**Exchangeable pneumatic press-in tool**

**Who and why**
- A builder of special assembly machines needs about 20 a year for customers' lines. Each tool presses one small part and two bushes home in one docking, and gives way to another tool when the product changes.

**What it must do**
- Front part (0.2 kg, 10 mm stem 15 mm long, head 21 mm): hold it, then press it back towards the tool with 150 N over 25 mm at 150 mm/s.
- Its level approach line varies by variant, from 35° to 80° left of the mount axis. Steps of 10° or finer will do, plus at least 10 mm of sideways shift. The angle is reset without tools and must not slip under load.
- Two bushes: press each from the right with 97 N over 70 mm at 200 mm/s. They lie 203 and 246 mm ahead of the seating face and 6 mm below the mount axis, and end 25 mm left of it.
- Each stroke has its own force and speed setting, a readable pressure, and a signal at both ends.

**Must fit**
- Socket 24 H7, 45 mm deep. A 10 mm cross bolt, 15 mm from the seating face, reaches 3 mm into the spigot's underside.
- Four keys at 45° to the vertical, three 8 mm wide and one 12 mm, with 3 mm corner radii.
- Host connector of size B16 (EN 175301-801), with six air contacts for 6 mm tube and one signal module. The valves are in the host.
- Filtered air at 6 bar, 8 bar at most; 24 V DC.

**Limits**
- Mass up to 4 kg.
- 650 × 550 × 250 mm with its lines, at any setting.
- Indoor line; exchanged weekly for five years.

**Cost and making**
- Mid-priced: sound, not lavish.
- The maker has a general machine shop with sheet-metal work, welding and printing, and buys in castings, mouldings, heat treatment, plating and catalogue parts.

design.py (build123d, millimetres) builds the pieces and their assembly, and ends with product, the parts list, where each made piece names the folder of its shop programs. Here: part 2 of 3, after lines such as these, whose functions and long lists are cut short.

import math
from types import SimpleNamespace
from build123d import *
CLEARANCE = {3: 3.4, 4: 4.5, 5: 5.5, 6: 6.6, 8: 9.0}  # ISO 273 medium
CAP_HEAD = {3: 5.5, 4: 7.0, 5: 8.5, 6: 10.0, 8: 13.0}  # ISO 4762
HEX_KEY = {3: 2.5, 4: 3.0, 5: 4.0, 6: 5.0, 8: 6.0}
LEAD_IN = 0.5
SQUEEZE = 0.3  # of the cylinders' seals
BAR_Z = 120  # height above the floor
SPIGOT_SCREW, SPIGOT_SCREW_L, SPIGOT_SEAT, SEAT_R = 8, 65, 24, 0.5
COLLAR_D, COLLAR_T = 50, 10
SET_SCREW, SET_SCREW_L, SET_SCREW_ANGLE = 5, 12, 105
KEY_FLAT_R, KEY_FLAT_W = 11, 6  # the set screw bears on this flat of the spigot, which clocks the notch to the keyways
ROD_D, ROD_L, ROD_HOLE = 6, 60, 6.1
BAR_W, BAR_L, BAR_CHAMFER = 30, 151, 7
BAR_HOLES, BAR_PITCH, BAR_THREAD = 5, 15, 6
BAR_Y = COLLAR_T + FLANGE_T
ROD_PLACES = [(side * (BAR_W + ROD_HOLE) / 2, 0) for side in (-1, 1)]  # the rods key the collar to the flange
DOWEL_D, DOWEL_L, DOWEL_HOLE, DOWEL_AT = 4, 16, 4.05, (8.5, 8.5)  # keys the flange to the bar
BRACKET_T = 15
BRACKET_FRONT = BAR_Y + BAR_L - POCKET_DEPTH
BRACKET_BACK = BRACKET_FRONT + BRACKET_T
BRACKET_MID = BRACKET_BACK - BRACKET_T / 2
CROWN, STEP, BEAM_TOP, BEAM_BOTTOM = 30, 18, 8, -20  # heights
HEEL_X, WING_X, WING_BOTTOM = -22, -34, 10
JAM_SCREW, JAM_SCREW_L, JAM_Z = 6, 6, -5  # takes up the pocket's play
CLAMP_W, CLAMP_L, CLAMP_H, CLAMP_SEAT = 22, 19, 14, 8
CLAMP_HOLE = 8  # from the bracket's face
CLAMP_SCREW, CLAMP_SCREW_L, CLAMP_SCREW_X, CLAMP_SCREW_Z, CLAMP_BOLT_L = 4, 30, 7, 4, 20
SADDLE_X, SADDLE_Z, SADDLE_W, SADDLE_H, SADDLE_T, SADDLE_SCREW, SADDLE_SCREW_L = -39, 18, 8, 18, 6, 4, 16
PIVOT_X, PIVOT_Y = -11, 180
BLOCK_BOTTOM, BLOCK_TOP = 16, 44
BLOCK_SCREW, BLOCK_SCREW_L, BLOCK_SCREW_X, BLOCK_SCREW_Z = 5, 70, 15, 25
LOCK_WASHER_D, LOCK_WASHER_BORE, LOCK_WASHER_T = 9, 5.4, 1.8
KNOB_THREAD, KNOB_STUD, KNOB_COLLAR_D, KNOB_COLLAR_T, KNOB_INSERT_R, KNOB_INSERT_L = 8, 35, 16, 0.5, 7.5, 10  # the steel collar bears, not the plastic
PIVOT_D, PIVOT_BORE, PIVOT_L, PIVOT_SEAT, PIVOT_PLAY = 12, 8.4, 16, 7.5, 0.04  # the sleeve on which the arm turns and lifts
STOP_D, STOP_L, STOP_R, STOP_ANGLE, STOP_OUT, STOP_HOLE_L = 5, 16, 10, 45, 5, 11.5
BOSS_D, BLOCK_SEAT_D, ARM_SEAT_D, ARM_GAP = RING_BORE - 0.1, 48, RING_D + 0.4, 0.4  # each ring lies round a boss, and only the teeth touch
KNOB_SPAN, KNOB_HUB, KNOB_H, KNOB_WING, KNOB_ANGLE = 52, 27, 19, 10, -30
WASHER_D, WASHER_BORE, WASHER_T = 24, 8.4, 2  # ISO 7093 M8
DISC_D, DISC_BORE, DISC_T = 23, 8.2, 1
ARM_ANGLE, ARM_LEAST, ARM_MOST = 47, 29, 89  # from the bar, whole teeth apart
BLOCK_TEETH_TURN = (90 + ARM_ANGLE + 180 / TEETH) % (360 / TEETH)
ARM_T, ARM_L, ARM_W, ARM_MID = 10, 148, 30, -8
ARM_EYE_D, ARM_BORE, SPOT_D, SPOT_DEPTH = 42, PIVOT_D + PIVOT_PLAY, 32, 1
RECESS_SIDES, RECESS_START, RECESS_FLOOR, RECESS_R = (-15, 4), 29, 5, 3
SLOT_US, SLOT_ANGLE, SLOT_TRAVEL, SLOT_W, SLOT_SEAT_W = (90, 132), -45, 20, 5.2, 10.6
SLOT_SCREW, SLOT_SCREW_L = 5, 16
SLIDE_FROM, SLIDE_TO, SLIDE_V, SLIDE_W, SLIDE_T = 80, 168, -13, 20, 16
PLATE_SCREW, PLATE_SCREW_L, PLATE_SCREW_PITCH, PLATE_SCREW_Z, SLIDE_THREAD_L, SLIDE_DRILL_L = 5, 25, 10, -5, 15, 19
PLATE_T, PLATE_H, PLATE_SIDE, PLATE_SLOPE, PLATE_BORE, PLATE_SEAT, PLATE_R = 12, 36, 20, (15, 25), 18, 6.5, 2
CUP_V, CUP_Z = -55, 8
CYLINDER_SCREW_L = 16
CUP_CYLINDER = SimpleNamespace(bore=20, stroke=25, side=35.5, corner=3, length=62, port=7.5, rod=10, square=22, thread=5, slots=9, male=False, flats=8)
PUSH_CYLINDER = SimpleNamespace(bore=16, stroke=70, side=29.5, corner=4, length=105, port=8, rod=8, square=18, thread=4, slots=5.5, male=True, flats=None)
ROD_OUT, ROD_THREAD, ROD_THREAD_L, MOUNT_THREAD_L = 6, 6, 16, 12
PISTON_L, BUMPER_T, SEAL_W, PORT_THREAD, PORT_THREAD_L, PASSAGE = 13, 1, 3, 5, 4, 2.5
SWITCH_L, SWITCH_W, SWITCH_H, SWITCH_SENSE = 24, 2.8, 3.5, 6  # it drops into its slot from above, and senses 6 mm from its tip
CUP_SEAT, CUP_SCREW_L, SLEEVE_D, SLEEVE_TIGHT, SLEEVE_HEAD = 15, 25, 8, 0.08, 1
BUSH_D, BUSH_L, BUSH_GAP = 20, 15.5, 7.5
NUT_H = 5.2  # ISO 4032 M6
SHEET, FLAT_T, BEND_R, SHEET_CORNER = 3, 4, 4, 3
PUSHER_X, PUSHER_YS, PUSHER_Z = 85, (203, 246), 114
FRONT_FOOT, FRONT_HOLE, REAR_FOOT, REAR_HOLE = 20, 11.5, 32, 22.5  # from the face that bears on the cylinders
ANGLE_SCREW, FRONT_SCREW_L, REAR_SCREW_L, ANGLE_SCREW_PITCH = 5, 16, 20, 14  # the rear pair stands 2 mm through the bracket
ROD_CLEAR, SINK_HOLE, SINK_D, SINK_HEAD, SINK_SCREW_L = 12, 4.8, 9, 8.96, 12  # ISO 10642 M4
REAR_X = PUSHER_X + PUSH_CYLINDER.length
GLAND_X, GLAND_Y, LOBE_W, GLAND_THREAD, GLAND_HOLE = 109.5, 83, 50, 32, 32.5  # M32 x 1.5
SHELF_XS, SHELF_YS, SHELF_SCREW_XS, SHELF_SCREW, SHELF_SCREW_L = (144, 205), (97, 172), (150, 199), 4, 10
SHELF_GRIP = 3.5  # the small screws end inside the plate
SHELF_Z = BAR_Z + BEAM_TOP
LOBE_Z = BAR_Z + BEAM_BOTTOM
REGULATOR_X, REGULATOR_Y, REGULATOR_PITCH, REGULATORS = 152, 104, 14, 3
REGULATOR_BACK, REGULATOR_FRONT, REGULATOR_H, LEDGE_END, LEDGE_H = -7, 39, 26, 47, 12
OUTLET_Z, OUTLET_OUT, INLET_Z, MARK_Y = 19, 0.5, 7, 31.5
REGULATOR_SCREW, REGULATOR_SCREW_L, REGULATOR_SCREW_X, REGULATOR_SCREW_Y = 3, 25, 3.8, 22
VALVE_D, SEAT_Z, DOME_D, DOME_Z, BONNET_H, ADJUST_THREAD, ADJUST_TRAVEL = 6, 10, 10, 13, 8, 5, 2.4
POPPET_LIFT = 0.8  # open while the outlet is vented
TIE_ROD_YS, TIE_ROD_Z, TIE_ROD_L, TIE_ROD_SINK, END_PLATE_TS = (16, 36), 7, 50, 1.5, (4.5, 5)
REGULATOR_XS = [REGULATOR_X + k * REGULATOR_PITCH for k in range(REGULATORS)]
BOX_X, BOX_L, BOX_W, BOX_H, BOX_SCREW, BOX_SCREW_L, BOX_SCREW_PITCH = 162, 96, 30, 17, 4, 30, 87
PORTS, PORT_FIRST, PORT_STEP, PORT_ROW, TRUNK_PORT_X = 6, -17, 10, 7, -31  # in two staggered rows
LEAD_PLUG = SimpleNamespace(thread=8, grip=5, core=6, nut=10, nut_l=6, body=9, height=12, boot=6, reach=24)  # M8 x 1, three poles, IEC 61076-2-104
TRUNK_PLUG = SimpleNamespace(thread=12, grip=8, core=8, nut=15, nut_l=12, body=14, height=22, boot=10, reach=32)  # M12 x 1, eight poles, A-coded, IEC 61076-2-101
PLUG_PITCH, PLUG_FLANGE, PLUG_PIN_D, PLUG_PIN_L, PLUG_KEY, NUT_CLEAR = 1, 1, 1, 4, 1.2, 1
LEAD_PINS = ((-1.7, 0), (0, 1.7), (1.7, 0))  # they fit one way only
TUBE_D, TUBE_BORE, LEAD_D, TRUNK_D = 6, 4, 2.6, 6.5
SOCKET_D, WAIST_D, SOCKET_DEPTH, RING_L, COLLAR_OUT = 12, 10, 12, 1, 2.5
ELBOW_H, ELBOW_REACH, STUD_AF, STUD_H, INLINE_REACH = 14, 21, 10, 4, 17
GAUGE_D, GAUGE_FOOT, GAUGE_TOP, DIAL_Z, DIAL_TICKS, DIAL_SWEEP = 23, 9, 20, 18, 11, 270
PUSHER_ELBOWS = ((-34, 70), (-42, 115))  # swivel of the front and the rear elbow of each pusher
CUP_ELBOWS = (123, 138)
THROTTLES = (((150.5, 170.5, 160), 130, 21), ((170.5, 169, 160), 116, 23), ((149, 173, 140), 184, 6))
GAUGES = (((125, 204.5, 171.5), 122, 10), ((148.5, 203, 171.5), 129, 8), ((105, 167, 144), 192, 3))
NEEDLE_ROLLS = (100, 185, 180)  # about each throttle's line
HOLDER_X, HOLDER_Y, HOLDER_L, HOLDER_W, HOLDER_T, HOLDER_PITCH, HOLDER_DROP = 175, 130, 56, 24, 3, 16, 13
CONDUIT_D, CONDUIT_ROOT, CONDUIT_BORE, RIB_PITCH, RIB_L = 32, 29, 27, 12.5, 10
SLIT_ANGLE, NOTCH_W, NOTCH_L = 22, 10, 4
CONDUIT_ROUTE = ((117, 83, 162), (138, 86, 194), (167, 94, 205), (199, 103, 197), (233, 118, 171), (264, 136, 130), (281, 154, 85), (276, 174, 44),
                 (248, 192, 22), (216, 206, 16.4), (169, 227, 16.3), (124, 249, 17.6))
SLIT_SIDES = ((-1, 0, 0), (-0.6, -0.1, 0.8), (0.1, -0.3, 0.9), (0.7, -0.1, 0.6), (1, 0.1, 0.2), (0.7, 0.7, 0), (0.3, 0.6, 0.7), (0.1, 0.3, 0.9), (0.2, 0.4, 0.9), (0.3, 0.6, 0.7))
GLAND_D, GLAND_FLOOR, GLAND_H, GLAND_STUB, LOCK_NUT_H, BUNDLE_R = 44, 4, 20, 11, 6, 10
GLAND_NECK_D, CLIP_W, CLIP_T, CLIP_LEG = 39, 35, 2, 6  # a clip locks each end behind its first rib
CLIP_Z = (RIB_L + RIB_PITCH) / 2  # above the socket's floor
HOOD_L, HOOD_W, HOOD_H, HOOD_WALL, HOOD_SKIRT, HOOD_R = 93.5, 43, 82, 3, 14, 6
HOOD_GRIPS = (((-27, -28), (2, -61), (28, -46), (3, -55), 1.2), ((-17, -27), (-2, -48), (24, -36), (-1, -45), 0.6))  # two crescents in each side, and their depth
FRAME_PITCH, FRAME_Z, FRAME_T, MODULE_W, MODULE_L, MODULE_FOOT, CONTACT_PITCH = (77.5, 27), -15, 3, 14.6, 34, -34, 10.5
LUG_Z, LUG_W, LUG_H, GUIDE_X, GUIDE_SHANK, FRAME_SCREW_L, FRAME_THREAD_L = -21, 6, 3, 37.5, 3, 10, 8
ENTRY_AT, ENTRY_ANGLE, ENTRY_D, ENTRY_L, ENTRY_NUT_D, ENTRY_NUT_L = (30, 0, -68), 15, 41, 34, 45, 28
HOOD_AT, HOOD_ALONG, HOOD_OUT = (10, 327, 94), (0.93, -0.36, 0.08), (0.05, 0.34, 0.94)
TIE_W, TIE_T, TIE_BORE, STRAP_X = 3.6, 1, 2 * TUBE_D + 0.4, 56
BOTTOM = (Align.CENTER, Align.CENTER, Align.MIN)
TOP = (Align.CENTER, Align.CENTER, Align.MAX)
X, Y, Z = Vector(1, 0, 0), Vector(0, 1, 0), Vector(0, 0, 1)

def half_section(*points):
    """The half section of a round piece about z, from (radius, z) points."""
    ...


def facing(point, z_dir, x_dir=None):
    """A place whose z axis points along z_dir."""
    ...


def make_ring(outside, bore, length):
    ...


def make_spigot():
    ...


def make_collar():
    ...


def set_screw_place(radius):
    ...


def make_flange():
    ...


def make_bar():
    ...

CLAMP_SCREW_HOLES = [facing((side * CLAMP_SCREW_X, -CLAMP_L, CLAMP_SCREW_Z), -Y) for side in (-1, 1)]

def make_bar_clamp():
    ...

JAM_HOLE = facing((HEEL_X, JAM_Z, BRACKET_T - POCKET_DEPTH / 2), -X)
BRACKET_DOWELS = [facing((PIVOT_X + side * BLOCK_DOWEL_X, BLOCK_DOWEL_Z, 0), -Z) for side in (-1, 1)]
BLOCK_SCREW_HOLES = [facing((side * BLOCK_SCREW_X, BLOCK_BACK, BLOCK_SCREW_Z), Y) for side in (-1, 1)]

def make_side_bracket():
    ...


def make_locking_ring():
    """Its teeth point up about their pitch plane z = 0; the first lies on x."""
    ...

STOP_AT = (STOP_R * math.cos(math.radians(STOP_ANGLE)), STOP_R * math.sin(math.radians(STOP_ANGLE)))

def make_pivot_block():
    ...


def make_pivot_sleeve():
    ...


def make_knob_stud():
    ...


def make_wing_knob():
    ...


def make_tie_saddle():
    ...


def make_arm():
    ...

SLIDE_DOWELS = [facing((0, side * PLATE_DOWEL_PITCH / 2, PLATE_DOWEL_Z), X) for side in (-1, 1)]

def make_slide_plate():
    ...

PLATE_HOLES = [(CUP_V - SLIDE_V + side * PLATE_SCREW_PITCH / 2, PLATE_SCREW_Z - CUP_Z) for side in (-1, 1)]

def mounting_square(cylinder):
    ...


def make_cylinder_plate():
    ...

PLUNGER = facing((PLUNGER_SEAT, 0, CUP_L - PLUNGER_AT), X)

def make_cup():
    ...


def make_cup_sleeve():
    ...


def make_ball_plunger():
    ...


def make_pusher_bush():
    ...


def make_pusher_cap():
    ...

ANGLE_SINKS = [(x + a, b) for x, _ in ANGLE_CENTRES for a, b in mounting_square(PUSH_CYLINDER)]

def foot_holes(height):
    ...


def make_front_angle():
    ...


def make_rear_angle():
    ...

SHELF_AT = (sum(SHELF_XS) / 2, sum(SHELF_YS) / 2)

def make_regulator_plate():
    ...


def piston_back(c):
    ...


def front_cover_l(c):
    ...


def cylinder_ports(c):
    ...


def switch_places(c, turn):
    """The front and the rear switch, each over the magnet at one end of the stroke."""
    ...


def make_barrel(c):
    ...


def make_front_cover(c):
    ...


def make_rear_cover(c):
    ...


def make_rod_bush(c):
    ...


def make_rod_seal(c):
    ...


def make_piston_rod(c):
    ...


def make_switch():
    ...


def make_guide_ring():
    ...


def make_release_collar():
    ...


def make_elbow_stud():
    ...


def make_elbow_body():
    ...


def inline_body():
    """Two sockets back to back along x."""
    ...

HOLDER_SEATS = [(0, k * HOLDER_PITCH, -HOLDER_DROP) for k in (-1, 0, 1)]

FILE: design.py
def make_gauge_body():
    r = GAUGE_D / 2
    with BuildPart() as body:
        add(inline_body())
        revolve(half_section((0, 3), (4.5, 3), (4.5, GAUGE_FOOT - 2), (r - 1, GAUGE_FOOT), (r, GAUGE_FOOT + 1), (r, GAUGE_TOP), (r - 1, GAUGE_TOP), (r - 1, GAUGE_FOOT + 2), (0, GAUGE_FOOT + 2)), Axis.Z)
        Cylinder(TUBE_BORE / 2, 2 * INLINE_REACH, rotation=(0, 90, 0), mode=Mode.SUBTRACT)
        Cylinder(1.5, GAUGE_TOP, align=BOTTOM, mode=Mode.SUBTRACT)
    return body.part


def make_gauge_window():
    with BuildPart() as window:
        Cylinder(GAUGE_D / 2 - 1, 1, align=TOP)
    return window.part


def make_bourdon_tube():
    with BuildPart() as tube:
        with BuildSketch():
            with BuildLine() as path:
                CenterArc((0, 0), 8, -90, DIAL_SWEEP)
            SlotArc(path.edge(), 1.2)
        extrude(amount=4, dir=Z)
        with Locations((0, 2)):
            Box(4, 11, 3, align=(Align.CENTER, Align.MAX, Align.MIN))
        Cylinder(1.5, 5, align=TOP)
        with Locations((0, 0, -2)):
            Hole(0.5, 3)
        with Locations((0, 0, 3)):
            Hole(0.5, 1.5)
    return tube.part


def make_dial():
    with BuildPart() as dial:
        Cylinder(GAUGE_D / 2 - 1, 0.6, align=TOP)
        with PolarLocations(GAUGE_D / 2 - 3, DIAL_TICKS, -45, DIAL_SWEEP, endpoint=True):
            Box(2.4, 0.5, 0.6, mode=Mode.SUBTRACT)
        Hole(0.5)
    return dial.part


def make_pointer():
    with BuildPart() as pointer:
        with BuildSketch(Plane.XY.offset(0.3)):
            Polygon((0, -0.7), (8.5, -0.2), (8.5, 0.2), (0, 0.7), align=None)
            Circle(1.7)
        extrude(amount=0.5)
        with Locations((0, 0, 0.3)):
            Cylinder(0.5, DIAL_Z - GAUGE_FOOT - 3.2, align=TOP)
    return pointer.part


def make_tube(start, end, via=()):
    """A length of air tube from the floor of one socket to the floor of the next, about the first socket's mouth."""
    a, b = Plane(start), Plane(end)
    far = b.origin - a.origin
    with BuildPart() as tube:
        with BuildLine() as path:
            Line(a.z_dir * -SOCKET_DEPTH, (0, 0, 0))
            Spline((0, 0, 0), *[Vector(p) - a.origin for p in via], far, tangents=(a.z_dir, -b.z_dir), tangent_scalars=(1, 1))
            Line(far, far - b.z_dir * SOCKET_DEPTH)
        with BuildSketch(Plane(a.z_dir * -SOCKET_DEPTH, z_dir=a.z_dir)):
            Circle(TUBE_D / 2)
            Circle(TUBE_BORE / 2, mode=Mode.SUBTRACT)
        sweep(path=path.wire())
    return tube.part


# ---------------------------------------------------------------- regulators and sensor box

def regulator_side():
    with BuildSketch(Plane.YZ) as side:
        Polygon((REGULATOR_BACK, 0), (LEDGE_END, 0), (LEDGE_END, LEDGE_H), (REGULATOR_FRONT, LEDGE_H), (REGULATOR_FRONT, REGULATOR_H), (REGULATOR_BACK, REGULATOR_H), align=None)
    return side.sketch


def make_regulator_body():
    floor_y = REGULATOR_FRONT + OUTLET_OUT - SOCKET_DEPTH
    with BuildPart() as body:
        extrude(regulator_side(), REGULATOR_PITCH / 2, both=True)
        chamfer(body.edges().group_by(Axis.Z)[-1], LEAD_IN)
        revolve(half_section((0, 0), (VALVE_D / 2, 0), (VALVE_D / 2, SEAT_Z), (PASSAGE / 2, SEAT_Z), (PASSAGE / 2, DOME_Z), (DOME_D / 2, DOME_Z), (DOME_D / 2, REGULATOR_H), (0, REGULATOR_H)), Axis.Z, mode=Mode.SUBTRACT)
        with Locations(facing((0, REGULATOR_BACK, INLET_Z), -Y)):
            Hole(PORT_THREAD / 2, PORT_THREAD_L - LEAD_IN)
            Hole(PASSAGE / 2, -REGULATOR_BACK)
        with Locations(facing((0, REGULATOR_FRONT + OUTLET_OUT, OUTLET_Z), Y)):
            Cylinder(5, OUTLET_OUT, align=TOP)
            Hole(TUBE_D / 2, SOCKET_DEPTH)
        with Locations((0, 0, DOME_Z + 0.5)):
            Box(2, floor_y, 2, align=(Align.CENTER, Align.MIN, Align.MIN), mode=Mode.SUBTRACT)
        with Locations((0, floor_y, DOME_Z + 0.5)):
            Box(2, 2, OUTLET_Z - DOME_Z + 1, align=(Align.CENTER, Align.MAX, Align.MIN), mode=Mode.SUBTRACT)
        with Locations([(side * REGULATOR_SCREW_X, REGULATOR_SCREW_Y, REGULATOR_H) for side in (-1, 1)]):
            CounterBoreHole(1.6, 2.9, REGULATOR_H + SHELF_GRIP - REGULATOR_SCREW_L)
        with Locations([facing((0, y, TIE_ROD_Z), X) for y in TIE_ROD_YS]):
            Hole(1.6)
        with Locations((0, MARK_Y, REGULATOR_H)):
            CounterBoreHole(1.2, 4, 0.4, 2)
    return body.part


def make_regulator_end(way, thickness, hole):
    with BuildPart() as end:
        extrude(regulator_side(), thickness, X * way)
        chamfer(end.edges().group_by(Axis.Z)[-1], LEAD_IN)
        with Locations([facing((0, y, TIE_ROD_Z), X) for y in TIE_ROD_YS]):
            Hole(hole / 2)
        if way > 0:
            with Locations([facing((thickness, y, TIE_ROD_Z), X) for y in TIE_ROD_YS]):
                Hole(CAP_HEAD[REGULATOR_SCREW] / 2 + 0.25, TIE_ROD_SINK)
    return end.part


def make_valve_plug():
    with BuildPart() as plug:
        Cylinder(VALVE_D / 2, 2.5, align=BOTTOM)
    return plug.part


def make_poppet():
    with BuildPart() as poppet:
        Cylinder(2.2, 1.5, align=TOP)
        Cylinder(0.5, DOME_Z + 3 + POPPET_LIFT - SEAT_Z, align=BOTTOM)
    return poppet.part


def make_regulator_piston():
    with BuildPart() as piston:
        Cylinder(DOME_D / 2, 3, align=BOTTOM)
    return piston.part


def make_bonnet():
    with BuildPart() as bonnet:
        revolve(half_section((4.2, -3), (DOME_D / 2, -3), (DOME_D / 2, 0), (6, 0), (6, BONNET_H), (ADJUST_THREAD / 2, BONNET_H), (ADJUST_THREAD / 2, BONNET_H - 4), (4.2, BONNET_H - 4)), Axis.Z)
        with Locations(facing((6, 0, 2), X)):
            Hole(0.5, 3)
    return bonnet.part


def make_regulator_knob():
    with BuildPart() as knob:
        with BuildSketch():
            Circle(6)
            with PolarLocations(6.4, 12):
                Circle(1, mode=Mode.SUBTRACT)
        extrude(amount=5)
        Cylinder(ADJUST_THREAD / 2, ADJUST_TRAVEL + 5, align=TOP)
    return knob.part


BOX_PORTS = [facing((PORT_FIRST + k * PORT_STEP, PORT_ROW * (-1) ** k, BOX_H), Z, Y) for k in range(PORTS)]
TRUNK_PORT = facing((TRUNK_PORT_X, 0, BOX_H), Z, Y)


def make_sensor_box():
    lead, trunk = LEAD_PLUG, TRUNK_PLUG
    with BuildPart() as box:
        with BuildSketch():
            RectangleRounded(BOX_L, BOX_W, 3)
        extrude(amount=BOX_H)
        with GridLocations(BOX_SCREW_PITCH, 0, 2, 1):
            Hole(CLEARANCE[BOX_SCREW] / 2)
        with Locations(BOX_PORTS):
            Hole(lead.thread / 2, lead.grip + PLUG_FLANGE)
            with Locations(LEAD_PINS):
                Hole(PLUG_PIN_D / 2, lead.grip + PLUG_FLANGE + PLUG_PIN_L + LEAD_IN)
        with Locations(TRUNK_PORT):
            Cylinder(trunk.thread / 2, trunk.grip + NUT_CLEAR, align=BOTTOM)
            Cylinder(trunk.core / 2, trunk.grip + NUT_CLEAR, align=BOTTOM, mode=Mode.SUBTRACT)
            with Locations((trunk.core / 2, 0)):
                Box(PLUG_KEY, PLUG_KEY, trunk.grip + NUT_CLEAR, align=BOTTOM)
    return box.part


def plug_outlet(p):
    return facing((p.reach, 0, p.height), X)


def plug_head(p, foot):
    """The angled moulding above the coupling nut, with the boot that relieves its cable."""
    with BuildPart() as head:
        with Locations((0, 0, foot)):
            Cylinder(p.body / 2, p.height + p.body / 2 - foot, align=BOTTOM)
        fillet(head.edges().sort_by(Axis.Z)[-1], (p.body - p.boot) / 2)
        with Locations(plug_outlet(p)):
            Cylinder(p.boot / 2, p.reach, align=TOP)
    return head.part


def make_lead_plug():
    p = LEAD_PLUG
    with BuildPart() as plug:
        add(plug_head(p, p.nut_l))
        with Locations((0, 0, -p.grip)):
            Cylinder(p.core / 2, p.grip + p.nut_l, align=BOTTOM)
            Cylinder(p.thread / 2 - LEAD_IN, PLUG_FLANGE, align=TOP)
            with Locations(LEAD_PINS):
                Cylinder(PLUG_PIN_D / 2, PLUG_FLANGE + PLUG_PIN_L, align=TOP)
    return plug.part


def make_lead_nut():
    p, bore = LEAD_PLUG, LEAD_PLUG.core / 2 + 0.1
    with BuildPart() as nut:
        revolve(half_section((bore, -p.grip), (p.thread / 2, -p.grip), (p.thread / 2, NUT_CLEAR), (p.nut / 2, NUT_CLEAR), (p.nut / 2, p.nut_l), (bore, p.nut_l)), Axis.Z)
    return nut.part


def make_trunk_plug():
    p = TRUNK_PLUG
    with BuildPart() as plug:
        add(plug_head(p, p.nut_l + NUT_CLEAR))
        with Locations((0, 0, NUT_CLEAR)):
            Cylinder(p.core / 2, p.nut_l, align=BOTTOM)
            with Locations((p.core / 2, 0)):
                Box(PLUG_KEY, PLUG_KEY, p.grip, align=BOTTOM, mode=Mode.SUBTRACT)
        with Locations((0, 0, p.grip + NUT_CLEAR)):
            Cylinder(p.thread / 2 - LEAD_IN, PLUG_FLANGE, align=BOTTOM)
    return plug.part


def make_trunk_nut():
    p, bore, shoulder = TRUNK_PLUG, TRUNK_PLUG.core / 2 + 0.1, TRUNK_PLUG.grip + NUT_CLEAR + PLUG_FLANGE
    with BuildPart() as nut:
        revolve(half_section((p.thread / 2, NUT_CLEAR), (p.nut / 2, NUT_CLEAR), (p.nut / 2, p.nut_l + NUT_CLEAR), (bore, p.nut_l + NUT_CLEAR), (bore, shoulder), (p.thread / 2, shoulder)), Axis.Z)
    return nut.part


# ---------------------------------------------------------------- conduit and plug

HOOD = facing(HOOD_AT, HOOD_OUT, HOOD_ALONG)
ENTRY = facing(ENTRY_AT, X.rotate(Axis.Y, ENTRY_ANGLE), Y)
HOOD_NUT = HOOD * ENTRY * Pos(0, 0, ENTRY_L) * Rot(0, 0, 180)
CONDUIT_START = Vector(GLAND_X, GLAND_Y, LOBE_Z + GLAND_FLOOR)
CONDUIT_END = Plane(HOOD * ENTRY * Pos(0, 0, ENTRY_L + ENTRY_NUT_L))
MODULE_XS = [(k - 1.5) * MODULE_W for k in range(4)]
CONTACTS = [(x, k * CONTACT_PITCH) for x in MODULE_XS[:2] for k in (-1, 0, 1)]
FRAME_SCREWS = [(x * FRAME_PITCH[0] / 2, y * FRAME_PITCH[1] / 2) for x in (-1, 1) for y in (-1, 1)]


CONDUIT_IN = GLAND_H - GLAND_FLOOR  # the straight length in each socket
CONDUIT_LINE = Edge.make_spline([CONDUIT_START + Z * CONDUIT_IN, *map(Vector, CONDUIT_ROUTE), CONDUIT_END.origin], [Z, -CONDUIT_END.z_dir], scale=False)
CONDUIT_L = CONDUIT_LINE.length + 2 * CONDUIT_IN


def conduit_station(share):
    """A place on the conduit, from the gland (0) to the plug (1): z along it, x towards its slit."""
    run = share * CONDUIT_L - CONDUIT_IN
    bent = min(max(run, 0), CONDUIT_LINE.length)
    way = CONDUIT_LINE % (bent / CONDUIT_LINE.length)
    k, rest = divmod(min(share, 0.999) * (len(SLIT_SIDES) - 1), 1)
    side = Vector(SLIT_SIDES[int(k)]) * (1 - rest) + Vector(SLIT_SIDES[int(k) + 1]) * rest
    return facing(CONDUIT_LINE @ (bent / CONDUIT_LINE.length) + way * (run - bent), way, side)


def conduit_rib():
    """One rib, open along the slit on +x, with a notch on either side of it."""
    half, root, bore = RIB_L / 2, CONDUIT_ROOT / 2, CONDUIT_BORE / 2
    with BuildPart() as rib:
        with BuildSketch(Plane.XZ.rotated((0, 0, SLIT_ANGLE / 2))):
            with BuildLine():
                Polyline((root + 1, half - 1), (root, half), (bore, half), (bore + 1.3, half - 1.5), (bore + 1.3, 1.5 - half), (bore, -half), (root, -half), (root + 1, 1 - half))
                ThreePointArc((root + 1, 1 - half), (CONDUIT_D / 2, 0), (root + 1, half - 1))
            make_face()
        revolve(axis=Axis.Z, revolution_arc=360 - SLIT_ANGLE)
        with Locations((CONDUIT_D / 2, 0)):
            Box(12, NOTCH_W, NOTCH_L, mode=Mode.SUBTRACT)
    return rib.part


def conduit_neck(z):
    """The edges of the wall between two ribs."""
    arcs = [Edge.make_circle(d / 2, Plane.XY.offset(z), SLIT_ANGLE / 2, 360 - SLIT_ANGLE / 2) for d in (CONDUIT_ROOT, CONDUIT_BORE)]
    return [*arcs, *(Edge.make_line(*(arc @ end for arc in arcs)) for end in (0, 1))]


def make_conduit():
    """Ribs at even steps along the line, and the thin wall that runs from each to the next."""
    count, rib, ends = round(CONDUIT_L / RIB_PITCH), conduit_rib(), RIB_L / 2 / CONDUIT_L
    back, *skin, front = rib.faces().sort_by(Axis.Z)
    places = [Pos(-CONDUIT_START) * conduit_station(ends + (1 - 2 * ends) * k / (count - 1)) for k in range(count)]
    necks = [Face.make_surface_from_curves(a * start, b * end) for a, b in zip(places, places[1:]) for start, end in zip(conduit_neck(RIB_L / 2), conduit_neck(-RIB_L / 2))]
    with BuildPart() as conduit:
        add(Solid(Shell([places[0] * back, *(place * face for place in places for face in skin), *necks, places[-1] * front])), clean=False)
    return conduit.part


def conduit_socket(floor):
    """From the mouth to the floor."""
    r = CONDUIT_D / 2
    return (r + LEAD_IN, floor + CONDUIT_IN), (r, floor + CONDUIT_IN - LEAD_IN), (r, floor), (CONDUIT_BORE / 2, floor)


def clip_slot(floor):
    with BuildPart() as slot:
        with Locations((-CLIP_LEG, 0, floor + CLIP_Z)):
            Box(GLAND_D, CLIP_W, CLIP_T, align=(Align.MIN, Align.CENTER, Align.CENTER))
    return slot.part


def make_conduit_clip():
    """A fork that slides in from +x and lies on the conduit's root."""
    with BuildPart() as clip:
        Cylinder(GLAND_NECK_D / 2, CLIP_T)
        add(clip_slot(-CLIP_Z), mode=Mode.INTERSECT)
        Hole(CONDUIT_ROOT / 2)
        Box(GLAND_D, CONDUIT_ROOT, CLIP_T, align=(Align.MAX, Align.CENTER, Align.CENTER), mode=Mode.SUBTRACT)
    return clip.part


def make_gland():
    r = GLAND_D / 2
    with BuildPart() as gland:
        revolve(half_section((CONDUIT_BORE / 2, -GLAND_STUB), (GLAND_THREAD / 2, -GLAND_STUB), (GLAND_THREAD / 2, 0), (r, 0), (r, 4), (GLAND_NECK_D / 2, 5), (GLAND_NECK_D / 2, GLAND_H - 1), (GLAND_NECK_D / 2 - 1, GLAND_H),
                             *conduit_socket(GLAND_FLOOR)), Axis.Z)
        add(clip_slot(GLAND_FLOOR), mode=Mode.SUBTRACT)
    return gland.part


def make_gland_nut():
    with BuildPart() as nut:
        with BuildSketch():
            RegularPolygon(20.5, 6, major_radius=False, rotation=30)
            Circle(GLAND_THREAD / 2, mode=Mode.SUBTRACT)
        extrude(amount=-LOCK_NUT_H)
    return nut.part


def hood_shape(inset, above):
    """The hood's swept back, inset from its outside, standing above the mouth by so much."""
    x, back = HOOD_L / 2 - inset, inset - HOOD_H
    with BuildPart() as shape:
        with BuildSketch(Plane.XZ) as side:
            with BuildLine():
                Polyline((-x, -HOOD_SKIRT), (-x, above), (x, above), (x, back), (HOOD_H - HOOD_SKIRT - HOOD_L / 2, back))
                RadiusArc((HOOD_H - HOOD_SKIRT - HOOD_L / 2, back), (-x, -HOOD_SKIRT), -back - HOOD_SKIRT)
            make_face()
            fillet(side.vertices().sort_by_distance((x, back, 0))[0], 20 - inset)
        extrude(amount=HOOD_W / 2 - inset, both=True)
        fillet([e for e in shape.edges() if abs(e.center().Y) > 1 and e.center().Z < above - 1], HOOD_R - inset)
    return shape.part


def make_hood():
    with BuildPart() as hood:
        add(hood_shape(0, 0))
        with Locations(ENTRY):
            Sphere(ENTRY_D / 2 - 0.2)
            Cylinder(ENTRY_D / 2, ENTRY_L, align=BOTTOM)
        with Locations(ENTRY * Pos(0, 0, 18)):
            Cylinder(25.5, 11, align=BOTTOM)
        with Locations([facing((side * (HOOD_L / 2 - 1), 0, -8), X * side) for side in (-1, 1)]):
            Cylinder(3, 6, align=BOTTOM)
        with Locations([facing((side * (HOOD_L / 2 + 5), 0, -8), X * side) for side in (-1, 1)]):
            Cylinder(4, 3, align=BOTTOM)
        add(hood_shape(HOOD_WALL, 1), mode=Mode.SUBTRACT)
        with Locations(ENTRY):
            Sphere(CONDUIT_BORE / 2 + 3, mode=Mode.SUBTRACT)
            Cylinder(CONDUIT_BORE / 2, ENTRY_L, align=BOTTOM, mode=Mode.SUBTRACT)
        with Locations(ENTRY * Pos(0, 0, ENTRY_L)):
            Hole(GLAND_THREAD / 2, GLAND_STUB + 2)
        for start, outer, end, inner, depth in HOOD_GRIPS:
            with BuildSketch(Plane.XZ.offset(HOOD_W / 2), Plane.XZ.offset(depth - HOOD_W / 2)):
                with BuildLine():
                    ThreePointArc(start, outer, end)
                    ThreePointArc(end, inner, start)
                make_face()
            extrude(amount=-depth, mode=Mode.SUBTRACT)
        with Locations([(x * 1.03, y * 1.1, FRAME_Z) for x, y in FRAME_SCREWS]):
            Box(9, 9, FRAME_THREAD_L + 1.5, align=TOP)
        with Locations([(x, y, FRAME_Z) for x, y in FRAME_SCREWS]):
            Hole(1.5, FRAME_THREAD_L)
    return hood.part


def make_hood_nut():
    r, floor = ENTRY_NUT_D / 2, ENTRY_NUT_L - GLAND_H + GLAND_FLOOR
    with BuildPart() as nut:
        revolve(half_section((CONDUIT_BORE / 2, -GLAND_STUB), (GLAND_THREAD / 2, -GLAND_STUB), (GLAND_THREAD / 2, 0), (r - 1, 0), (r, 1), (r, ENTRY_NUT_L - 6), (r - 3, ENTRY_NUT_L),
                             *conduit_socket(floor)), Axis.Z)
        with Locations((0, 0, ENTRY_NUT_L / 2)):
            with PolarLocations(r + 6, 6):
                Cylinder(7, ENTRY_NUT_L, mode=Mode.SUBTRACT)
        add(clip_slot(floor), mode=Mode.SUBTRACT)
    return nut.part


def make_frame_half():
    """One side of the frame that closes round the modules; its lug reaches across into the other half's notch."""
    width = HOOD_W - 2 * HOOD_WALL - 0.6
    with BuildPart() as frame:
        with BuildSketch(Plane.XY.offset(FRAME_Z)):
            RectangleRounded(HOOD_L - 2 * HOOD_WALL - 1, width, 3)
        extrude(amount=FRAME_T)
        with Locations((0, 0, -9)):
            Box(4 * MODULE_W + 4, width, 20, align=TOP)
        Box(4 * MODULE_W, MODULE_L, HOOD_H, mode=Mode.SUBTRACT)
        split(bisect_by=Plane.XZ, keep=Keep.BOTTOM)
        with Locations((-GUIDE_X, 0, FRAME_Z)):
            Cylinder(4, FRAME_T, align=BOTTOM)
            Hole(GUIDE_SHANK / 2)
        with Locations((GUIDE_X, 0)):
            Hole(4.1)
        with Locations([(x, MODULE_L / 2, LUG_Z) for x in MODULE_XS]):
            Box(LUG_W, 4, LUG_H, mode=Mode.SUBTRACT)
        with Locations(FRAME_SCREWS):
            Hole(1.6)
    return frame.part


def make_module(top):
    with BuildPart() as module:
        with Locations((0, 0, top)):
            Box(MODULE_W, MODULE_L, top - MODULE_FOOT, align=TOP)
        chamfer(module.edges().filter_by(Axis.Z), 1)
        with Locations((0, 0, LUG_Z)):
            Box(LUG_W, MODULE_L + 2, LUG_H)
    return module.part


def make_air_module():
    with BuildPart() as module:
        add(make_module(-1))
        with GridLocations(0, CONTACT_PITCH, 1, 3):
            Hole(3.8)
    return module.part


def make_air_contact():
    with BuildPart() as contact:
        Cylinder(3.83, 2 - MODULE_FOOT, align=BOTTOM)
        Cylinder(4.8, 2, align=TOP)
        Hole(1.5)
    return contact.part


def make_signal_module():
    with BuildPart() as module:
        add(make_module(7))
        with Locations((0, 0, 7)):
            Box(MODULE_W - 3, MODULE_L - 3, 12, align=TOP, mode=Mode.SUBTRACT)
        with Locations((0, 0, -5)):
            with GridLocations(3.4, 5.6, 3, 5):
                Cylinder(0.6, 10, align=BOTTOM)
    return module.part


def make_guide_pin():
    with BuildPart() as pin:
        revolve(half_section((0, -FRAME_T), (GUIDE_SHANK / 2, -FRAME_T), (GUIDE_SHANK / 2, 0), (3.5, 0), (3.5, 2), (2, 2), (2, 11), (1, 13), (0, 13)), Axis.Z)
    return pin.part


def make_guide_bush():
    with BuildPart() as bush:
        revolve(half_section((0, -FRAME_T), (GUIDE_SHANK / 2, -FRAME_T), (GUIDE_SHANK / 2, 0), (4.5, 0), (4.5, 15), (2.6, 15), (2.1, 14), (2.1, 3), (0, 3)), Axis.Z)
    return bush.part


# ---------------------------------------------------------------- ties and standard parts

def make_tie():
    with BuildPart() as tie:
        Cylinder(TIE_BORE / 2 + TIE_T, TIE_W)
        with Locations((TIE_BORE / 2 + 1, 0)):
            Box(3.5, 4.5, TIE_W + 2)
        Hole(TIE_BORE / 2)
    return tie.part


def make_strap():
    """A tie round the bracket and the lines before it: x towards the lines, y up from the bracket's top."""
    depth = BEAM_TOP - BEAM_BOTTOM
    with BuildPart() as strap:
        with BuildSketch() as inside:
            Polygon((-BRACKET_T, -depth), (0, -depth), (12, -4), (12, 3), (7, 9), (0, 9), (-BRACKET_T, 0), align=None)
            offset(amount=TIE_T)
            Polygon((-BRACKET_T, -depth), (0, -depth), (12, -4), (12, 3), (7, 9), (0, 9), (-BRACKET_T, 0), align=None, mode=Mode.SUBTRACT)
            with Locations((-BRACKET_T - 0.5, -3)):
                Rectangle(4, 5, align=(Align.MAX, Align.CENTER))
        extrude(amount=TIE_W / 2, both=True)
    return strap.part


def make_screw(size, length, head, socket):
    """A shank under z = 0 with a turned head, and a hexagon socket (across flats, top, depth)."""
    r = size / 2
    with BuildPart() as screw:
        revolve(half_section((0, -length), (r - 0.1 * size, -length), (r, 0.1 * size - length), *head), Axis.Z)
        with BuildSketch(Plane.XY.offset(socket[1])):
            RegularPolygon(socket[0] / 2, 6, major_radius=False)
        extrude(amount=-socket[2], mode=Mode.SUBTRACT)
    return screw.part


def make_cap_screw(size, length):
    r = CAP_HEAD[size] / 2
    return make_screw(size, length, [(size / 2, 0), (r, 0), (r, 0.9 * size), (r - 0.09 * size, size), (0, size)], (HEX_KEY[size], size, 0.55 * size))


def make_button_screw():
    return make_screw(SHELF_SCREW, SHELF_SCREW_L, [(2, 0), (3.8, 0), (3.8, 0.35), (3.4, 0.95), (2.6, 1.65), (1.6, 2.2), (0, 2.2)], (2.5, 2.2, 1.4))


def make_sunk_screw():
    r = PUSH_CYLINDER.thread / 2
    return make_screw(2 * r, SINK_SCREW_L, [(r, r - SINK_HEAD / 2), (SINK_HEAD / 2, 0), (0, 0)], (2.5, 0, 1.5))


def make_pan_screw():
    return make_screw(3, FRAME_SCREW_L, [(1.5, 0), (2.8, 0), (2.8, 1.05), (2.3, 1.9), (1.6, 2.4), (0, 2.4)], (2, 2.4, 1.2))


def make_set_screw(size, length):
    return make_screw(size, length, [(size / 2, 0), (0, 0)], (size / 2, 0, size / 2))


def make_dowel(d, length):
    with BuildPart() as dowel:
        Cylinder(d / 2, length, align=BOTTOM)
        chamfer(dowel.edges().filter_by(GeomType.CIRCLE), d / 10)
    return dowel.part


def make_lock_nut():
    with BuildPart() as nut:
        with BuildSketch():
            RegularPolygon(5, 6, major_radius=False)
        extrude(amount=NUT_H)
        revolve(half_section((3, 0), (5, 0), (6, 0.8), (6, NUT_H - 0.8), (5, NUT_H), (3, NUT_H)), Axis.Z, mode=Mode.INTERSECT)
    return nut.part


# ---------------------------------------------------------------- places

def inline_place(centre, heading, rise):
    return Pos(centre) * Rot(0, 0, heading) * Rot(0, -rise, 0)


def inlet(place):
    return place * facing((-INLINE_REACH, 0, 0), -X, Y)


def outlet(place):
    return place * facing((INLINE_REACH, 0, 0), X, Y)


def mouth(elbow):
    return elbow * facing((ELBOW_REACH, 0, ELBOW_H), X, Y)


MOUNT = facing((0, 0, BAR_Z), -Y, X)
BRACKET = facing((0, BRACKET_BACK, BAR_Z), -Y, X)
CLAMP = Pos(0, BRACKET_FRONT, BAR_Z + BAR_W / 2)
BLOCK = Pos(PIVOT_X, PIVOT_Y, BAR_Z)
ARM = BLOCK * Pos(0, 0, BLOCK_TOP + ARM_GAP) * Rot(0, 0, 90 + ARM_ANGLE)
WASHER = BLOCK * Pos(0, 0, BLOCK_TOP + ARM_GAP + ARM_T - SPOT_DEPTH)
KNOB = WASHER * Pos(0, 0, WASHER_T + DISC_T + KNOB_COLLAR_T) * Rot(0, 0, KNOB_ANGLE)
RINGS = [BLOCK * Pos(0, 0, BLOCK_TOP) * Rot(0, 0, BLOCK_TEETH_TURN), ARM * facing((0, 0, -ARM_GAP), -Z, X)]
SLIDE = ARM * Pos(SLIDE_TO, SLIDE_V)
CUP_UNIT = ARM * facing((SLIDE_TO + PLATE_T, CUP_V, CUP_Z), -X, -Y)
CUP = CUP_UNIT * Pos(0, 0, ROD_OUT)
PUSH_UNITS = [facing((PUSHER_X, y, PUSHER_Z), -X, -Y) for y in PUSHER_YS]
BUSHES = [unit * Pos(0, 0, ROD_OUT + BUSH_GAP) for unit in PUSH_UNITS]
FRONT_ANGLE = facing((PUSHER_X, BRACKET_BACK, PUSHER_Z), -X, Y)
REAR_ANGLE = facing((REAR_X, BRACKET_BACK, PUSHER_Z), X, Y)
LOBE = Pos(GLAND_X, GLAND_Y, LOBE_Z)
CLIPS = [LOBE * Pos(0, 0, GLAND_FLOOR + CLIP_Z), HOOD_NUT * Pos(0, 0, ENTRY_NUT_L - CONDUIT_IN + CLIP_Z)]
BOX = facing((BOX_X, BRACKET_MID, LOBE_Z - FLAT_T), -Z, X)
LEAD_PLUGS = [BOX * port for port in BOX_PORTS]
HOLDER = Pos(HOLDER_X, HOLDER_Y, SHELF_Z)
VALVES = [Pos(x, REGULATOR_Y, SHELF_Z + FLAT_T) for x in REGULATOR_XS]
VALVE_OUTLETS = [valve * facing((0, REGULATOR_FRONT + OUTLET_OUT, OUTLET_Z), Y) for valve in VALVES]
# Throttles 1 to 3 lie in the red lines and 4 to 6 in the blue ones; air flows freely along x, towards the cylinder, and comes back through the needle
THROTTLE_PLACES = [inline_place(*unit) * Rot(roll, 0, 0) for unit, roll in zip(THROTTLES, NEEDLE_ROLLS)] + [HOLDER * facing(seat, -Y, -X) for seat in HOLDER_SEATS]
GAUGE_PLACES = [inline_place(*unit) for unit in GAUGES]
DIALS = [place * Rot(0, 0, -heading) * Pos(0, 0, DIAL_Z) for place, (_, heading, _) in zip(GAUGE_PLACES, GAUGES)]
# Elbows 1 to 4 on the pushers and 5, 6 on the cup's cylinder, front before rear; 7 to 9 at the regulators' inlets
ELBOWS = ([unit * port * Rot(0, 0, turn - 180) for unit, turns in zip(PUSH_UNITS, PUSHER_ELBOWS) for port, turn in zip(cylinder_ports(PUSH_CYLINDER), turns)]
          + [CUP_UNIT * port * Rot(0, 0, turn - 180) for port, turn in zip(cylinder_ports(CUP_CYLINDER), CUP_ELBOWS)]
          + [valve * facing((0, REGULATOR_BACK, INLET_Z), -Y, -Z) for valve in VALVES])
SWITCHES = [unit * place for unit in PUSH_UNITS for place in switch_places(PUSH_CYLINDER, 0)] + [CUP_UNIT * place for place in switch_places(CUP_CYLINDER, 90)]
TUBES = {
    "Near feed": (VALVE_OUTLETS[1], inlet(THROTTLE_PLACES[0])),
    "Near link": (outlet(THROTTLE_PLACES[0]), inlet(GAUGE_PLACES[0])),
    "Near loop": (outlet(GAUGE_PLACES[0]), mouth(ELBOWS[1]), [(115.5, 242.5, 178), (138, 264.5, 178.5), (158, 276.5, 169), (184, 267.5, 157.5), (193.5, 245.5, 147.5)]),
    "Far feed": (VALVE_OUTLETS[2], inlet(THROTTLE_PLACES[1])),
    "Far link": (outlet(THROTTLE_PLACES[1]), inlet(GAUGE_PLACES[1])),
    "Far loop": (outlet(GAUGE_PLACES[1]), mouth(ELBOWS[3]), [(129, 235, 170.5), (131.5, 258, 159.5), (142.5, 273.5, 146.5), (161.5, 275.5, 143)]),
    "Cup feed": (VALVE_OUTLETS[0], inlet(THROTTLE_PLACES[2]), [(149.5, 165, 148.5), (145, 189.5, 157.5), (164.5, 208, 162), (184, 201.5, 153.5), (183.5, 183.5, 141.5)]),
    "Cup link": (outlet(THROTTLE_PLACES[2]), inlet(GAUGE_PLACES[2])),
}

# ---------------------------------------------------------------- lines

# The arm's lines, from the bracket's tie to the cup's cylinder: the body that each place goes with, the red line, the blue line and the two switch leads.
# They slide in their ties and hang free where the arm sweeps, and the arch over the arm is the slack for swing and setting
BUNDLE = (("frame", (STRAP_X, 155, 134), (STRAP_X, 155, 121.5), (STRAP_X, 150.5, 131)),
          ("frame", (21.5, 155, 152), (28, 155.5, 137), (30, 148.5, 148)),
          ("frame", (3.5, 156, 165.5), (2, 157, 159), (1.5, 152.5, 161.5)),
          ("frame", (-25.5, 156.5, 167), (-31, 160.5, 157), (-36.5, 157, 157.5)),
          ("arm", (-63.5, 212.5, 186.5), (-64, 215.5, 181), (-67.5, 212, 182.5)),
          ("arm", (-89, 240, 212.5), (-103.5, 248.5, 211), (-100.5, 244, 193)),
          ("slide", (-117.5, 296, 202), (-117.5, 296, 208), (-121.5, 295, 205)))
LEAD_PAIR = LEAD_D + 0.5  # the two leads lie one above the other
TIES = {2: (0, -55), 4: (0, -20), 6: (3, 0)}  # the places that are tied: how far beyond each the tie sits, and how far its head is turned down


def heading_at(before, here, after):
    """Along the circle through three points."""
    return ((here - before) * (after - here).length ** 2 + (after - here) * (here - before).length ** 2).normalized()


def tie_place(k):
    """Round the lines: z along them, x to the outer side."""
    middles = [(Vector(red) + Vector(blue)) / 2 for _, red, blue, _ in BUNDLE] + [(mouth(ELBOWS[4]).position + mouth(ELBOWS[5]).position) / 2]
    way = heading_at(*middles[k - 1:k + 2])
    beyond, turn = TIES[k]
    return facing(middles[k], way, Z.cross(way)) * Pos(0, 0, beyond) * Rot(0, 0, turn)


def leaving(place, body="frame"):
    return body, place.position, Plane(place).z_dir


def entering(place, body="frame"):
    return body, place.position, -Plane(place).z_dir


def through_conduit(start, radius, angle):
    """From a contact in the plug, through hood and conduit, to under the gland."""
    aside = Rot(0, 0, angle) * Pos(radius, 0)
    places = [conduit_station(1) * Pos(0, 0, ENTRY_L), *(conduit_station(1 - k / 20) for k in range(21)), conduit_station(0) * Pos(0, 0, -GLAND_FLOOR - GLAND_STUB)]
    contact, entry = HOOD * Pos(*start, MODULE_FOOT), places[0] * aside
    x, y, z = (contact.inverse() * entry).position
    bend = [("frame", (contact * Pos(0.15 * x, 0.2 * y, 0.65 * z)).position)] if radius else []
    return [entering(contact), *bend, *(entering(place * aside) for place in places)]


def hanging(stations, rise, drop=0):
    """Goes on from the last station in a half circle that hangs under the gland and rises again below a place."""
    start = stations[-1][1] - Z * drop
    half = Vector(rise.position.X - start.X, rise.position.Y - start.Y) / 2
    turns = [(math.sin(math.radians(a)), math.cos(math.radians(a))) for a in range(0 if drop else 45, 181, 45)]
    return [*stations, *(("frame", start + half * (1 - cos) - Z * half.length * sin, half.normalized() * sin - Z * cos) for sin, cos in turns), entering(rise)]


def cable(d, finish, *stations):
    """Stations are (body, point, direction), (body, point), or a point on the frame; a direction left out follows the neighbours."""
    rows = [(s[0], Vector(s[1]), *s[2:]) if isinstance(s[0], str) else ("frame", Vector(s)) for s in stations]
    ways = [row[2] if len(row) > 2 else heading_at(rows[k - 1][1], row[1], rows[k + 1][1]) for k, row in enumerate(rows)]
    return {"d": d, "finish": finish, "through": [[row[0], [round(v, 2) for v in row[1]], [round(v, 3) for v in way.normalized()]] for row, way in zip(rows, ways)]}


def switch_end(k, side, body="frame"):
    return leaving(SWITCHES[k] * facing((0, -SWITCH_H / 2, side * SWITCH_L / 2), Z * side), body)


def box_port(k):
    return entering(LEAD_PLUGS[k] * plug_outlet(LEAD_PLUG))


def bundle_line(column, rise=0):
    return [(row[0], Vector(row[column]) + Z * rise) for row in BUNDLE]


def on_slide(*points):
    return [("slide", point) for point in points]


RED, BLUE, GREY = "#e03c28 plastic", "#3f6fd0 plastic", "#a2a5a8 plastic"
LINES = [
    *(cable(TUBE_D, RED, *hanging(through_conduit(CONTACTS[k], BUNDLE_R, angle), mouth(elbow), drop)) for k, angle, drop, elbow in zip((1, 0, 4), (120, 240, 180), (0, 0, 9), ELBOWS[6:])),
    cable(TUBE_D, RED, leaving(outlet(GAUGE_PLACES[2])), (60.5, 156, 135), *bundle_line(1), *on_slide((-134, 328.5, 206)), entering(mouth(ELBOWS[5]), "slide")),
    cable(TUBE_D, BLUE, *through_conduit(CONTACTS[2], BUNDLE_R, 60), (125, 80, 52), (182, 92.5, 49), (212, 102, 72), entering(inlet(THROTTLE_PLACES[3]))),
    cable(TUBE_D, BLUE, *through_conduit(CONTACTS[3], BUNDLE_R, 300), (112.5, 94.5, 61), (177.5, 108.5, 52), (211, 118, 72), entering(inlet(THROTTLE_PLACES[4]))),
    cable(TUBE_D, BLUE, *through_conduit(CONTACTS[5], BUNDLE_R, 0), (120.5, 88.5, 51.5), (181.5, 113, 46.5), (210, 131.5, 65), entering(inlet(THROTTLE_PLACES[5]))),
    cable(TUBE_D, BLUE, leaving(outlet(THROTTLE_PLACES[3])), (139.5, 119.5, 122), (133.5, 147.5, 149), (134, 159.5, 153), (121.5, 191.5, 151), entering(mouth(ELBOWS[2]))),
    cable(TUBE_D, BLUE, leaving(outlet(THROTTLE_PLACES[4])), (136.5, 135.5, 126.5), (130.5, 150, 143.5), (129.5, 161, 148.5), entering(mouth(ELBOWS[0]))),
    cable(TUBE_D, BLUE, leaving(outlet(THROTTLE_PLACES[5])), (124.5, 154.5, 116.5), (94, 155.5, 116.5), *bundle_line(2), entering(mouth(ELBOWS[4]), "slide")),
    cable(TRUNK_D, GREY, *through_conduit((MODULE_XS[2], 0), 0, 0), (125.5, 109, 56), entering(BOX * TRUNK_PORT * plug_outlet(TRUNK_PLUG))),
    cable(LEAD_D, GREY, switch_end(0, -1), (136, 204.5, 142), (137.5, 191.5, 154), (123.5, 171, 158.5), (112, 148, 145), (113.5, 137.5, 132.5), (152, 133.5, 107.5), (169, 122, 92.5), box_port(4)),
    cable(LEAD_D, GREY, switch_end(1, 1), (134.5, 197, 136), (121.5, 195, 142), (107.5, 195.5, 160.5), (97.5, 172.5, 169), (98, 145.5, 155.5), (108, 135, 140), (125.5, 130, 120.5),
          (145, 126.5, 99), (155, 128, 88), box_port(3)),
    cable(LEAD_D, GREY, switch_end(2, -1), (148.5, 241.5, 150), (155.5, 225.5, 148), (141.5, 200, 149.5), (142.5, 171.5, 148.5), (133.5, 144, 158.5), (125.5, 126.5, 144.5), (129.5, 113.5, 123.5),
          (154, 115, 97.5), (173.5, 123.5, 82), box_port(5)),
    cable(LEAD_D, GREY, switch_end(3, 1), (130, 239.5, 142.5), (109, 235, 150.5), (91.5, 212.5, 156), (86.5, 189.5, 157), (90, 161, 152), (102, 138.5, 133), (121.5, 126.5, 113.5),
          (139.5, 121.5, 98), (149, 120, 88), box_port(2)),
    cable(LEAD_D, GREY, switch_end(4, -1, "slide"), *on_slide((-155, 356.5, 164), (-160.5, 343.5, 166.5), (-144, 328.5, 171), (-124.5, 319, 205.5)), *reversed(bundle_line(3, LEAD_PAIR / 2)),
          (78, 148.5, 120.5), (87, 142.5, 85), (106.5, 130.5, 77), (140.5, 128, 71.5), box_port(1)),
    cable(LEAD_D, GREY, switch_end(5, 1, "slide"), *on_slide((-129.5, 330.5, 183), (-130.5, 310, 204.5)), *reversed(bundle_line(3, -LEAD_PAIR / 2)),
          (72, 150, 117), (88, 141.5, 80.5), (105.5, 126.5, 73), (130, 117.5, 69), box_port(0)),
]

if __name__ == "__main__":
    ring, collar = make_guide_ring(), make_release_collar()
    elbow_mouths = [mouth(elbow) for elbow in ELBOWS]
    throttle_mouths = [end(place) for place in THROTTLE_PLACES for end in (inlet, outlet)]
    gauge_mouths = [end(place) for place in GAUGE_PLACES for end in (inlet, outlet)]
    tube = {name: Pos(route[0].position) * make_tube(*route) for name, route in TUBES.items()}
    cup_c, push_c = CUP_CYLINDER, PUSH_CYLINDER

    def copies(piece, places):
        return [place * piece for place in places]

    def bumpers(c, units):
        return copies(make_ring(c.bore - 3, c.rod + 2, 2 * BUMPER_T), [unit * Pos(0, 0, z) for unit in units for z in (-front_cover_l(c) - BUMPER_T, piston_back(c) - 2 * BUMPER_T)])

    def along(units, z):
        return [unit * Pos(0, 0, z) for unit in units]

    assembly = Compound(children=[
        MOUNT * make_spigot(),  # Spigot-1
        MOUNT * Pos(0, 0, -COLLAR_T) * make_collar(),  # Collar-1
        MOUNT * Pos(0, 0, -BAR_Y) * make_flange(),  # Flange-1
        *copies(make_dowel(ROD_D, ROD_L), [MOUNT * Pos(x, y, -ROD_L - LEAD_IN) for x, y in ROD_PLACES]),  # Key rod
        MOUNT * Pos(0, 0, -COLLAR_T) * set_screw_place(KEY_FLAT_R + SET_SCREW_L) * make_set_screw(SET_SCREW, SET_SCREW_L),  # Set screw-1
        MOUNT * Pos(0, 0, SPIGOT_SEAT) * make_cap_screw(SPIGOT_SCREW, SPIGOT_SCREW_L),  # Spigot screw-1
        Pos(0, BAR_Y, BAR_Z) * make_bar(),  # Bar-1
        MOUNT * Pos(*DOWEL_AT, -BAR_Y - DOWEL_L / 2) * make_dowel(DOWEL_D, DOWEL_L),  # Flange dowel-1
        CLAMP * make_bar_clamp(),  # Bar clamp-1
        CLAMP * Pos(0, -CLAMP_HOLE, CLAMP_SEAT) * make_cap_screw(BAR_THREAD, CLAMP_BOLT_L),  # Bar screw-1
        *copies(make_cap_screw(CLAMP_SCREW, CLAMP_SCREW_L), [CLAMP * hole for hole in CLAMP_SCREW_HOLES]),  # Clamp screw
        BRACKET * make_side_bracket(),  # Side bracket-1
        BRACKET * JAM_HOLE * Pos(0, 0, HEEL_X + BAR_W / 2 + JAM_SCREW_L) * make_set_screw(JAM_SCREW, JAM_SCREW_L),  # Jam screw-1
        BRACKET * Pos(SADDLE_X, SADDLE_Z, BRACKET_T) * make_tie_saddle(),  # Tie saddle-1
        BRACKET * Pos(SADDLE_X, SADDLE_Z, BRACKET_T + SADDLE_T) * make_cap_screw(SADDLE_SCREW, SADDLE_SCREW_L),  # Saddle screw-1
        BLOCK * make_pivot_block(),  # Pivot block-1
        *copies(make_cap_screw(BLOCK_SCREW, BLOCK_SCREW_L), along([BLOCK * hole for hole in BLOCK_SCREW_HOLES], LOCK_WASHER_T)),  # Block screw
        *copies(make_ring(LOCK_WASHER_D, LOCK_WASHER_BORE, LOCK_WASHER_T), [BLOCK * hole for hole in BLOCK_SCREW_HOLES]),  # Block washer
        *copies(make_dowel(DOWEL_D, DOWEL_L), along([BRACKET * hole for hole in BRACKET_DOWELS], -DOWEL_L / 2)),  # Block dowel
        BLOCK * Pos(0, 0, BLOCK_TOP - PIVOT_SEAT) * make_pivot_sleeve(),  # Pivot sleeve-1
        *copies(make_locking_ring(), RINGS),  # Locking ring
        BLOCK * Pos(*STOP_AT, BLOCK_TOP + STOP_OUT - STOP_L) * make_dowel(STOP_D, STOP_L),  # Stop pin-1
        ARM * make_arm(),  # Arm-1
        WASHER * make_ring(WASHER_D, WASHER_BORE, WASHER_T),  # Knob washer-1
        WASHER * Pos(0, 0, WASHER_T) * make_ring(DISC_D, DISC_BORE, DISC_T),  # Disc spring-1
        KNOB * make_wing_knob(),  # Wing knob-1
        KNOB * make_knob_stud(),  # Wing knob stud-1
        SLIDE * make_slide_plate(),  # Slide plate-1
        *copies(make_dowel(DOWEL_D, DOWEL_L), along([SLIDE * hole for hole in SLIDE_DOWELS], -DOWEL_L / 2)),  # Plate dowel
        *copies(make_ring(10, 5.3, 1), [ARM * Pos(u, ARM_MID, RECESS_FLOOR) for u in SLOT_US]),  # Slot washer
        *copies(make_cap_screw(SLOT_SCREW, SLOT_SCREW_L), [ARM * Pos(u, ARM_MID, RECESS_FLOOR + 1) for u in SLOT_US]),  # Slot screw
        CUP_UNIT * make_cylinder_plate(),  # Cylinder plate-1
        *copies(make_cap_screw(PLATE_SCREW, PLATE_SCREW_L), [CUP_UNIT * facing((x, y, 0), -Z) for x, y in PLATE_HOLES]),  # Plate screw
        *copies(make_cap_screw(cup_c.thread, CYLINDER_SCREW_L), [CUP_UNIT * Pos(x, y, PLATE_SEAT) for x, y in mounting_square(cup_c)]),  # Cylinder screw
        CUP_UNIT * make_barrel(cup_c),  # Cup cylinder barrel-1
        CUP_UNIT * make_front_cover(cup_c),  # Cup cylinder front cover-1
        CUP_UNIT * Pos(0, 0, -cup_c.length) * make_rear_cover(cup_c),  # Cup cylinder rear cover-1
        CUP_UNIT * Pos(0, 0, -SEAL_W) * make_rod_bush(cup_c),  # Cup cylinder bush-1
        CUP_UNIT * Pos(0, 0, -SEAL_W) * make_rod_seal(cup_c),  # Cup cylinder rod seal-1
        *bumpers(cup_c, [CUP_UNIT]),  # Cup cylinder bumper
        CUP_UNIT * make_piston_rod(cup_c),  # Cup cylinder rod-1
        CUP_UNIT * Pos(0, 0, piston_back(cup_c) + 2) * make_ring(cup_c.bore + 2 * SQUEEZE, cup_c.bore - 4, SEAL_W),  # Cup cylinder piston seal-1
        CUP_UNIT * Pos(0, 0, piston_back(cup_c) + PISTON_L - 2 - SEAL_W) * make_ring(cup_c.bore - 0.6, cup_c.bore - 4, SEAL_W),  # Cup cylinder magnet-1
        CUP * make_cup(),  # Cup-1
        CUP * make_cup_sleeve(),  # Cup sleeve-1
        CUP * Pos(0, 0, CUP_SEAT + SLEEVE_HEAD) * make_cap_screw(ROD_THREAD, CUP_SCREW_L),  # Cup screw-1
        CUP * PLUNGER * make_ball_plunger(),  # Ball plunger-1
        FRONT_ANGLE * make_front_angle(),  # Front angle-1
        REAR_ANGLE * make_rear_angle(),  # Rear angle-1
        *copies(make_cap_screw(ANGLE_SCREW, FRONT_SCREW_L), [FRONT_ANGLE * hole for hole in foot_holes(FRONT_HOLE)]),  # Front angle screw
        *copies(make_cap_screw(ANGLE_SCREW, REAR_SCREW_L), [REAR_ANGLE * hole for hole in foot_holes(REAR_HOLE)]),  # Rear angle screw
        *copies(make_sunk_screw(), [angle * Pos(x, y, SHEET - (SINK_D - SINK_HEAD) / 2) for angle in (FRONT_ANGLE, REAR_ANGLE) for x, y in ANGLE_SINKS]),  # Sunk screw
        *copies(make_barrel(push_c), PUSH_UNITS),  # Pusher cylinder barrel
        *copies(make_front_cover(push_c), PUSH_UNITS),  # Pusher cylinder front cover
        *copies(make_rear_cover(push_c), along(PUSH_UNITS, -push_c.length)),  # Pusher cylinder rear cover
        *copies(make_rod_bush(push_c), along(PUSH_UNITS, -SEAL_W)),  # Pusher cylinder bush
        *copies(make_rod_seal(push_c), along(PUSH_UNITS, -SEAL_W)),  # Pusher cylinder rod seal
        *bumpers(push_c, PUSH_UNITS),  # Pusher cylinder bumper
        *copies(make_piston_rod(push_c), PUSH_UNITS),  # Pusher cylinder rod
        *copies(make_ring(push_c.bore + 2 * SQUEEZE, push_c.bore - 4, SEAL_W), along(PUSH_UNITS, piston_back(push_c) + 2)),  # Pusher cylinder piston seal
        *copies(make_ring(push_c.bore - 0.6, push_c.bore - 4, SEAL_W), along(PUSH_UNITS, piston_back(push_c) + PISTON_L - 2 - SEAL_W)),  # Pusher cylinder magnet
        *copies(make_lock_nut(), along(BUSHES, -NUT_H)),  # Lock nut
        *copies(make_pusher_bush(), BUSHES),  # Pusher bush
        *copies(make_pusher_cap(), along(BUSHES, BUSH_L)),  # Pusher cap
        *copies(make_switch(), SWITCHES),  # Cylinder switch
        *copies(make_elbow_stud(), ELBOWS),  # Elbow stud
        *copies(make_ring(7.6, PORT_THREAD, 1), along(ELBOWS, -0.2)),  # Elbow gasket
        *copies(make_ring(7.3, 5.4, 1), along(ELBOWS, STUD_H + 1.5)),  # Elbow seal
        *copies(make_elbow_body(), ELBOWS),  # Elbow body
        *copies(ring, elbow_mouths),  # Elbow ring
        *copies(collar, elbow_mouths),  # Elbow collar
        Pos(*SHELF_AT, SHELF_Z) * make_regulator_plate(),  # Regulator plate-1
        *copies(make_button_screw(), [Pos(x, BRACKET_MID, SHELF_Z + FLAT_T) for x in SHELF_SCREW_XS]),  # Button screw
        *copies(make_regulator_body(), VALVES),  # Regulator body
        VALVES[0] * Pos(-REGULATOR_PITCH / 2, 0) * make_regulator_end(-1, END_PLATE_TS[0], REGULATOR_SCREW),  # Left end plate-1
        VALVES[-1] * Pos(REGULATOR_PITCH / 2, 0) * make_regulator_end(1, END_PLATE_TS[1], CLEARANCE[REGULATOR_SCREW]),  # Right end plate-1
        *copies(make_cap_screw(REGULATOR_SCREW, TIE_ROD_L), [VALVES[-1] * facing((REGULATOR_PITCH / 2 + END_PLATE_TS[1] - TIE_ROD_SINK, y, TIE_ROD_Z), X) for y in TIE_ROD_YS]),  # Tie rod
        *copies(make_valve_plug(), VALVES),  # Regulator plug
        *copies(make_ring(4, 3.2, SEAT_Z - POPPET_LIFT - 4), along(VALVES, 2.5)),  # Regulator poppet spring
        *copies(make_poppet(), along(VALVES, SEAT_Z - POPPET_LIFT)),  # Regulator poppet
        *copies(make_regulator_piston(), along(VALVES, DOME_Z + 3)),  # Regulator piston
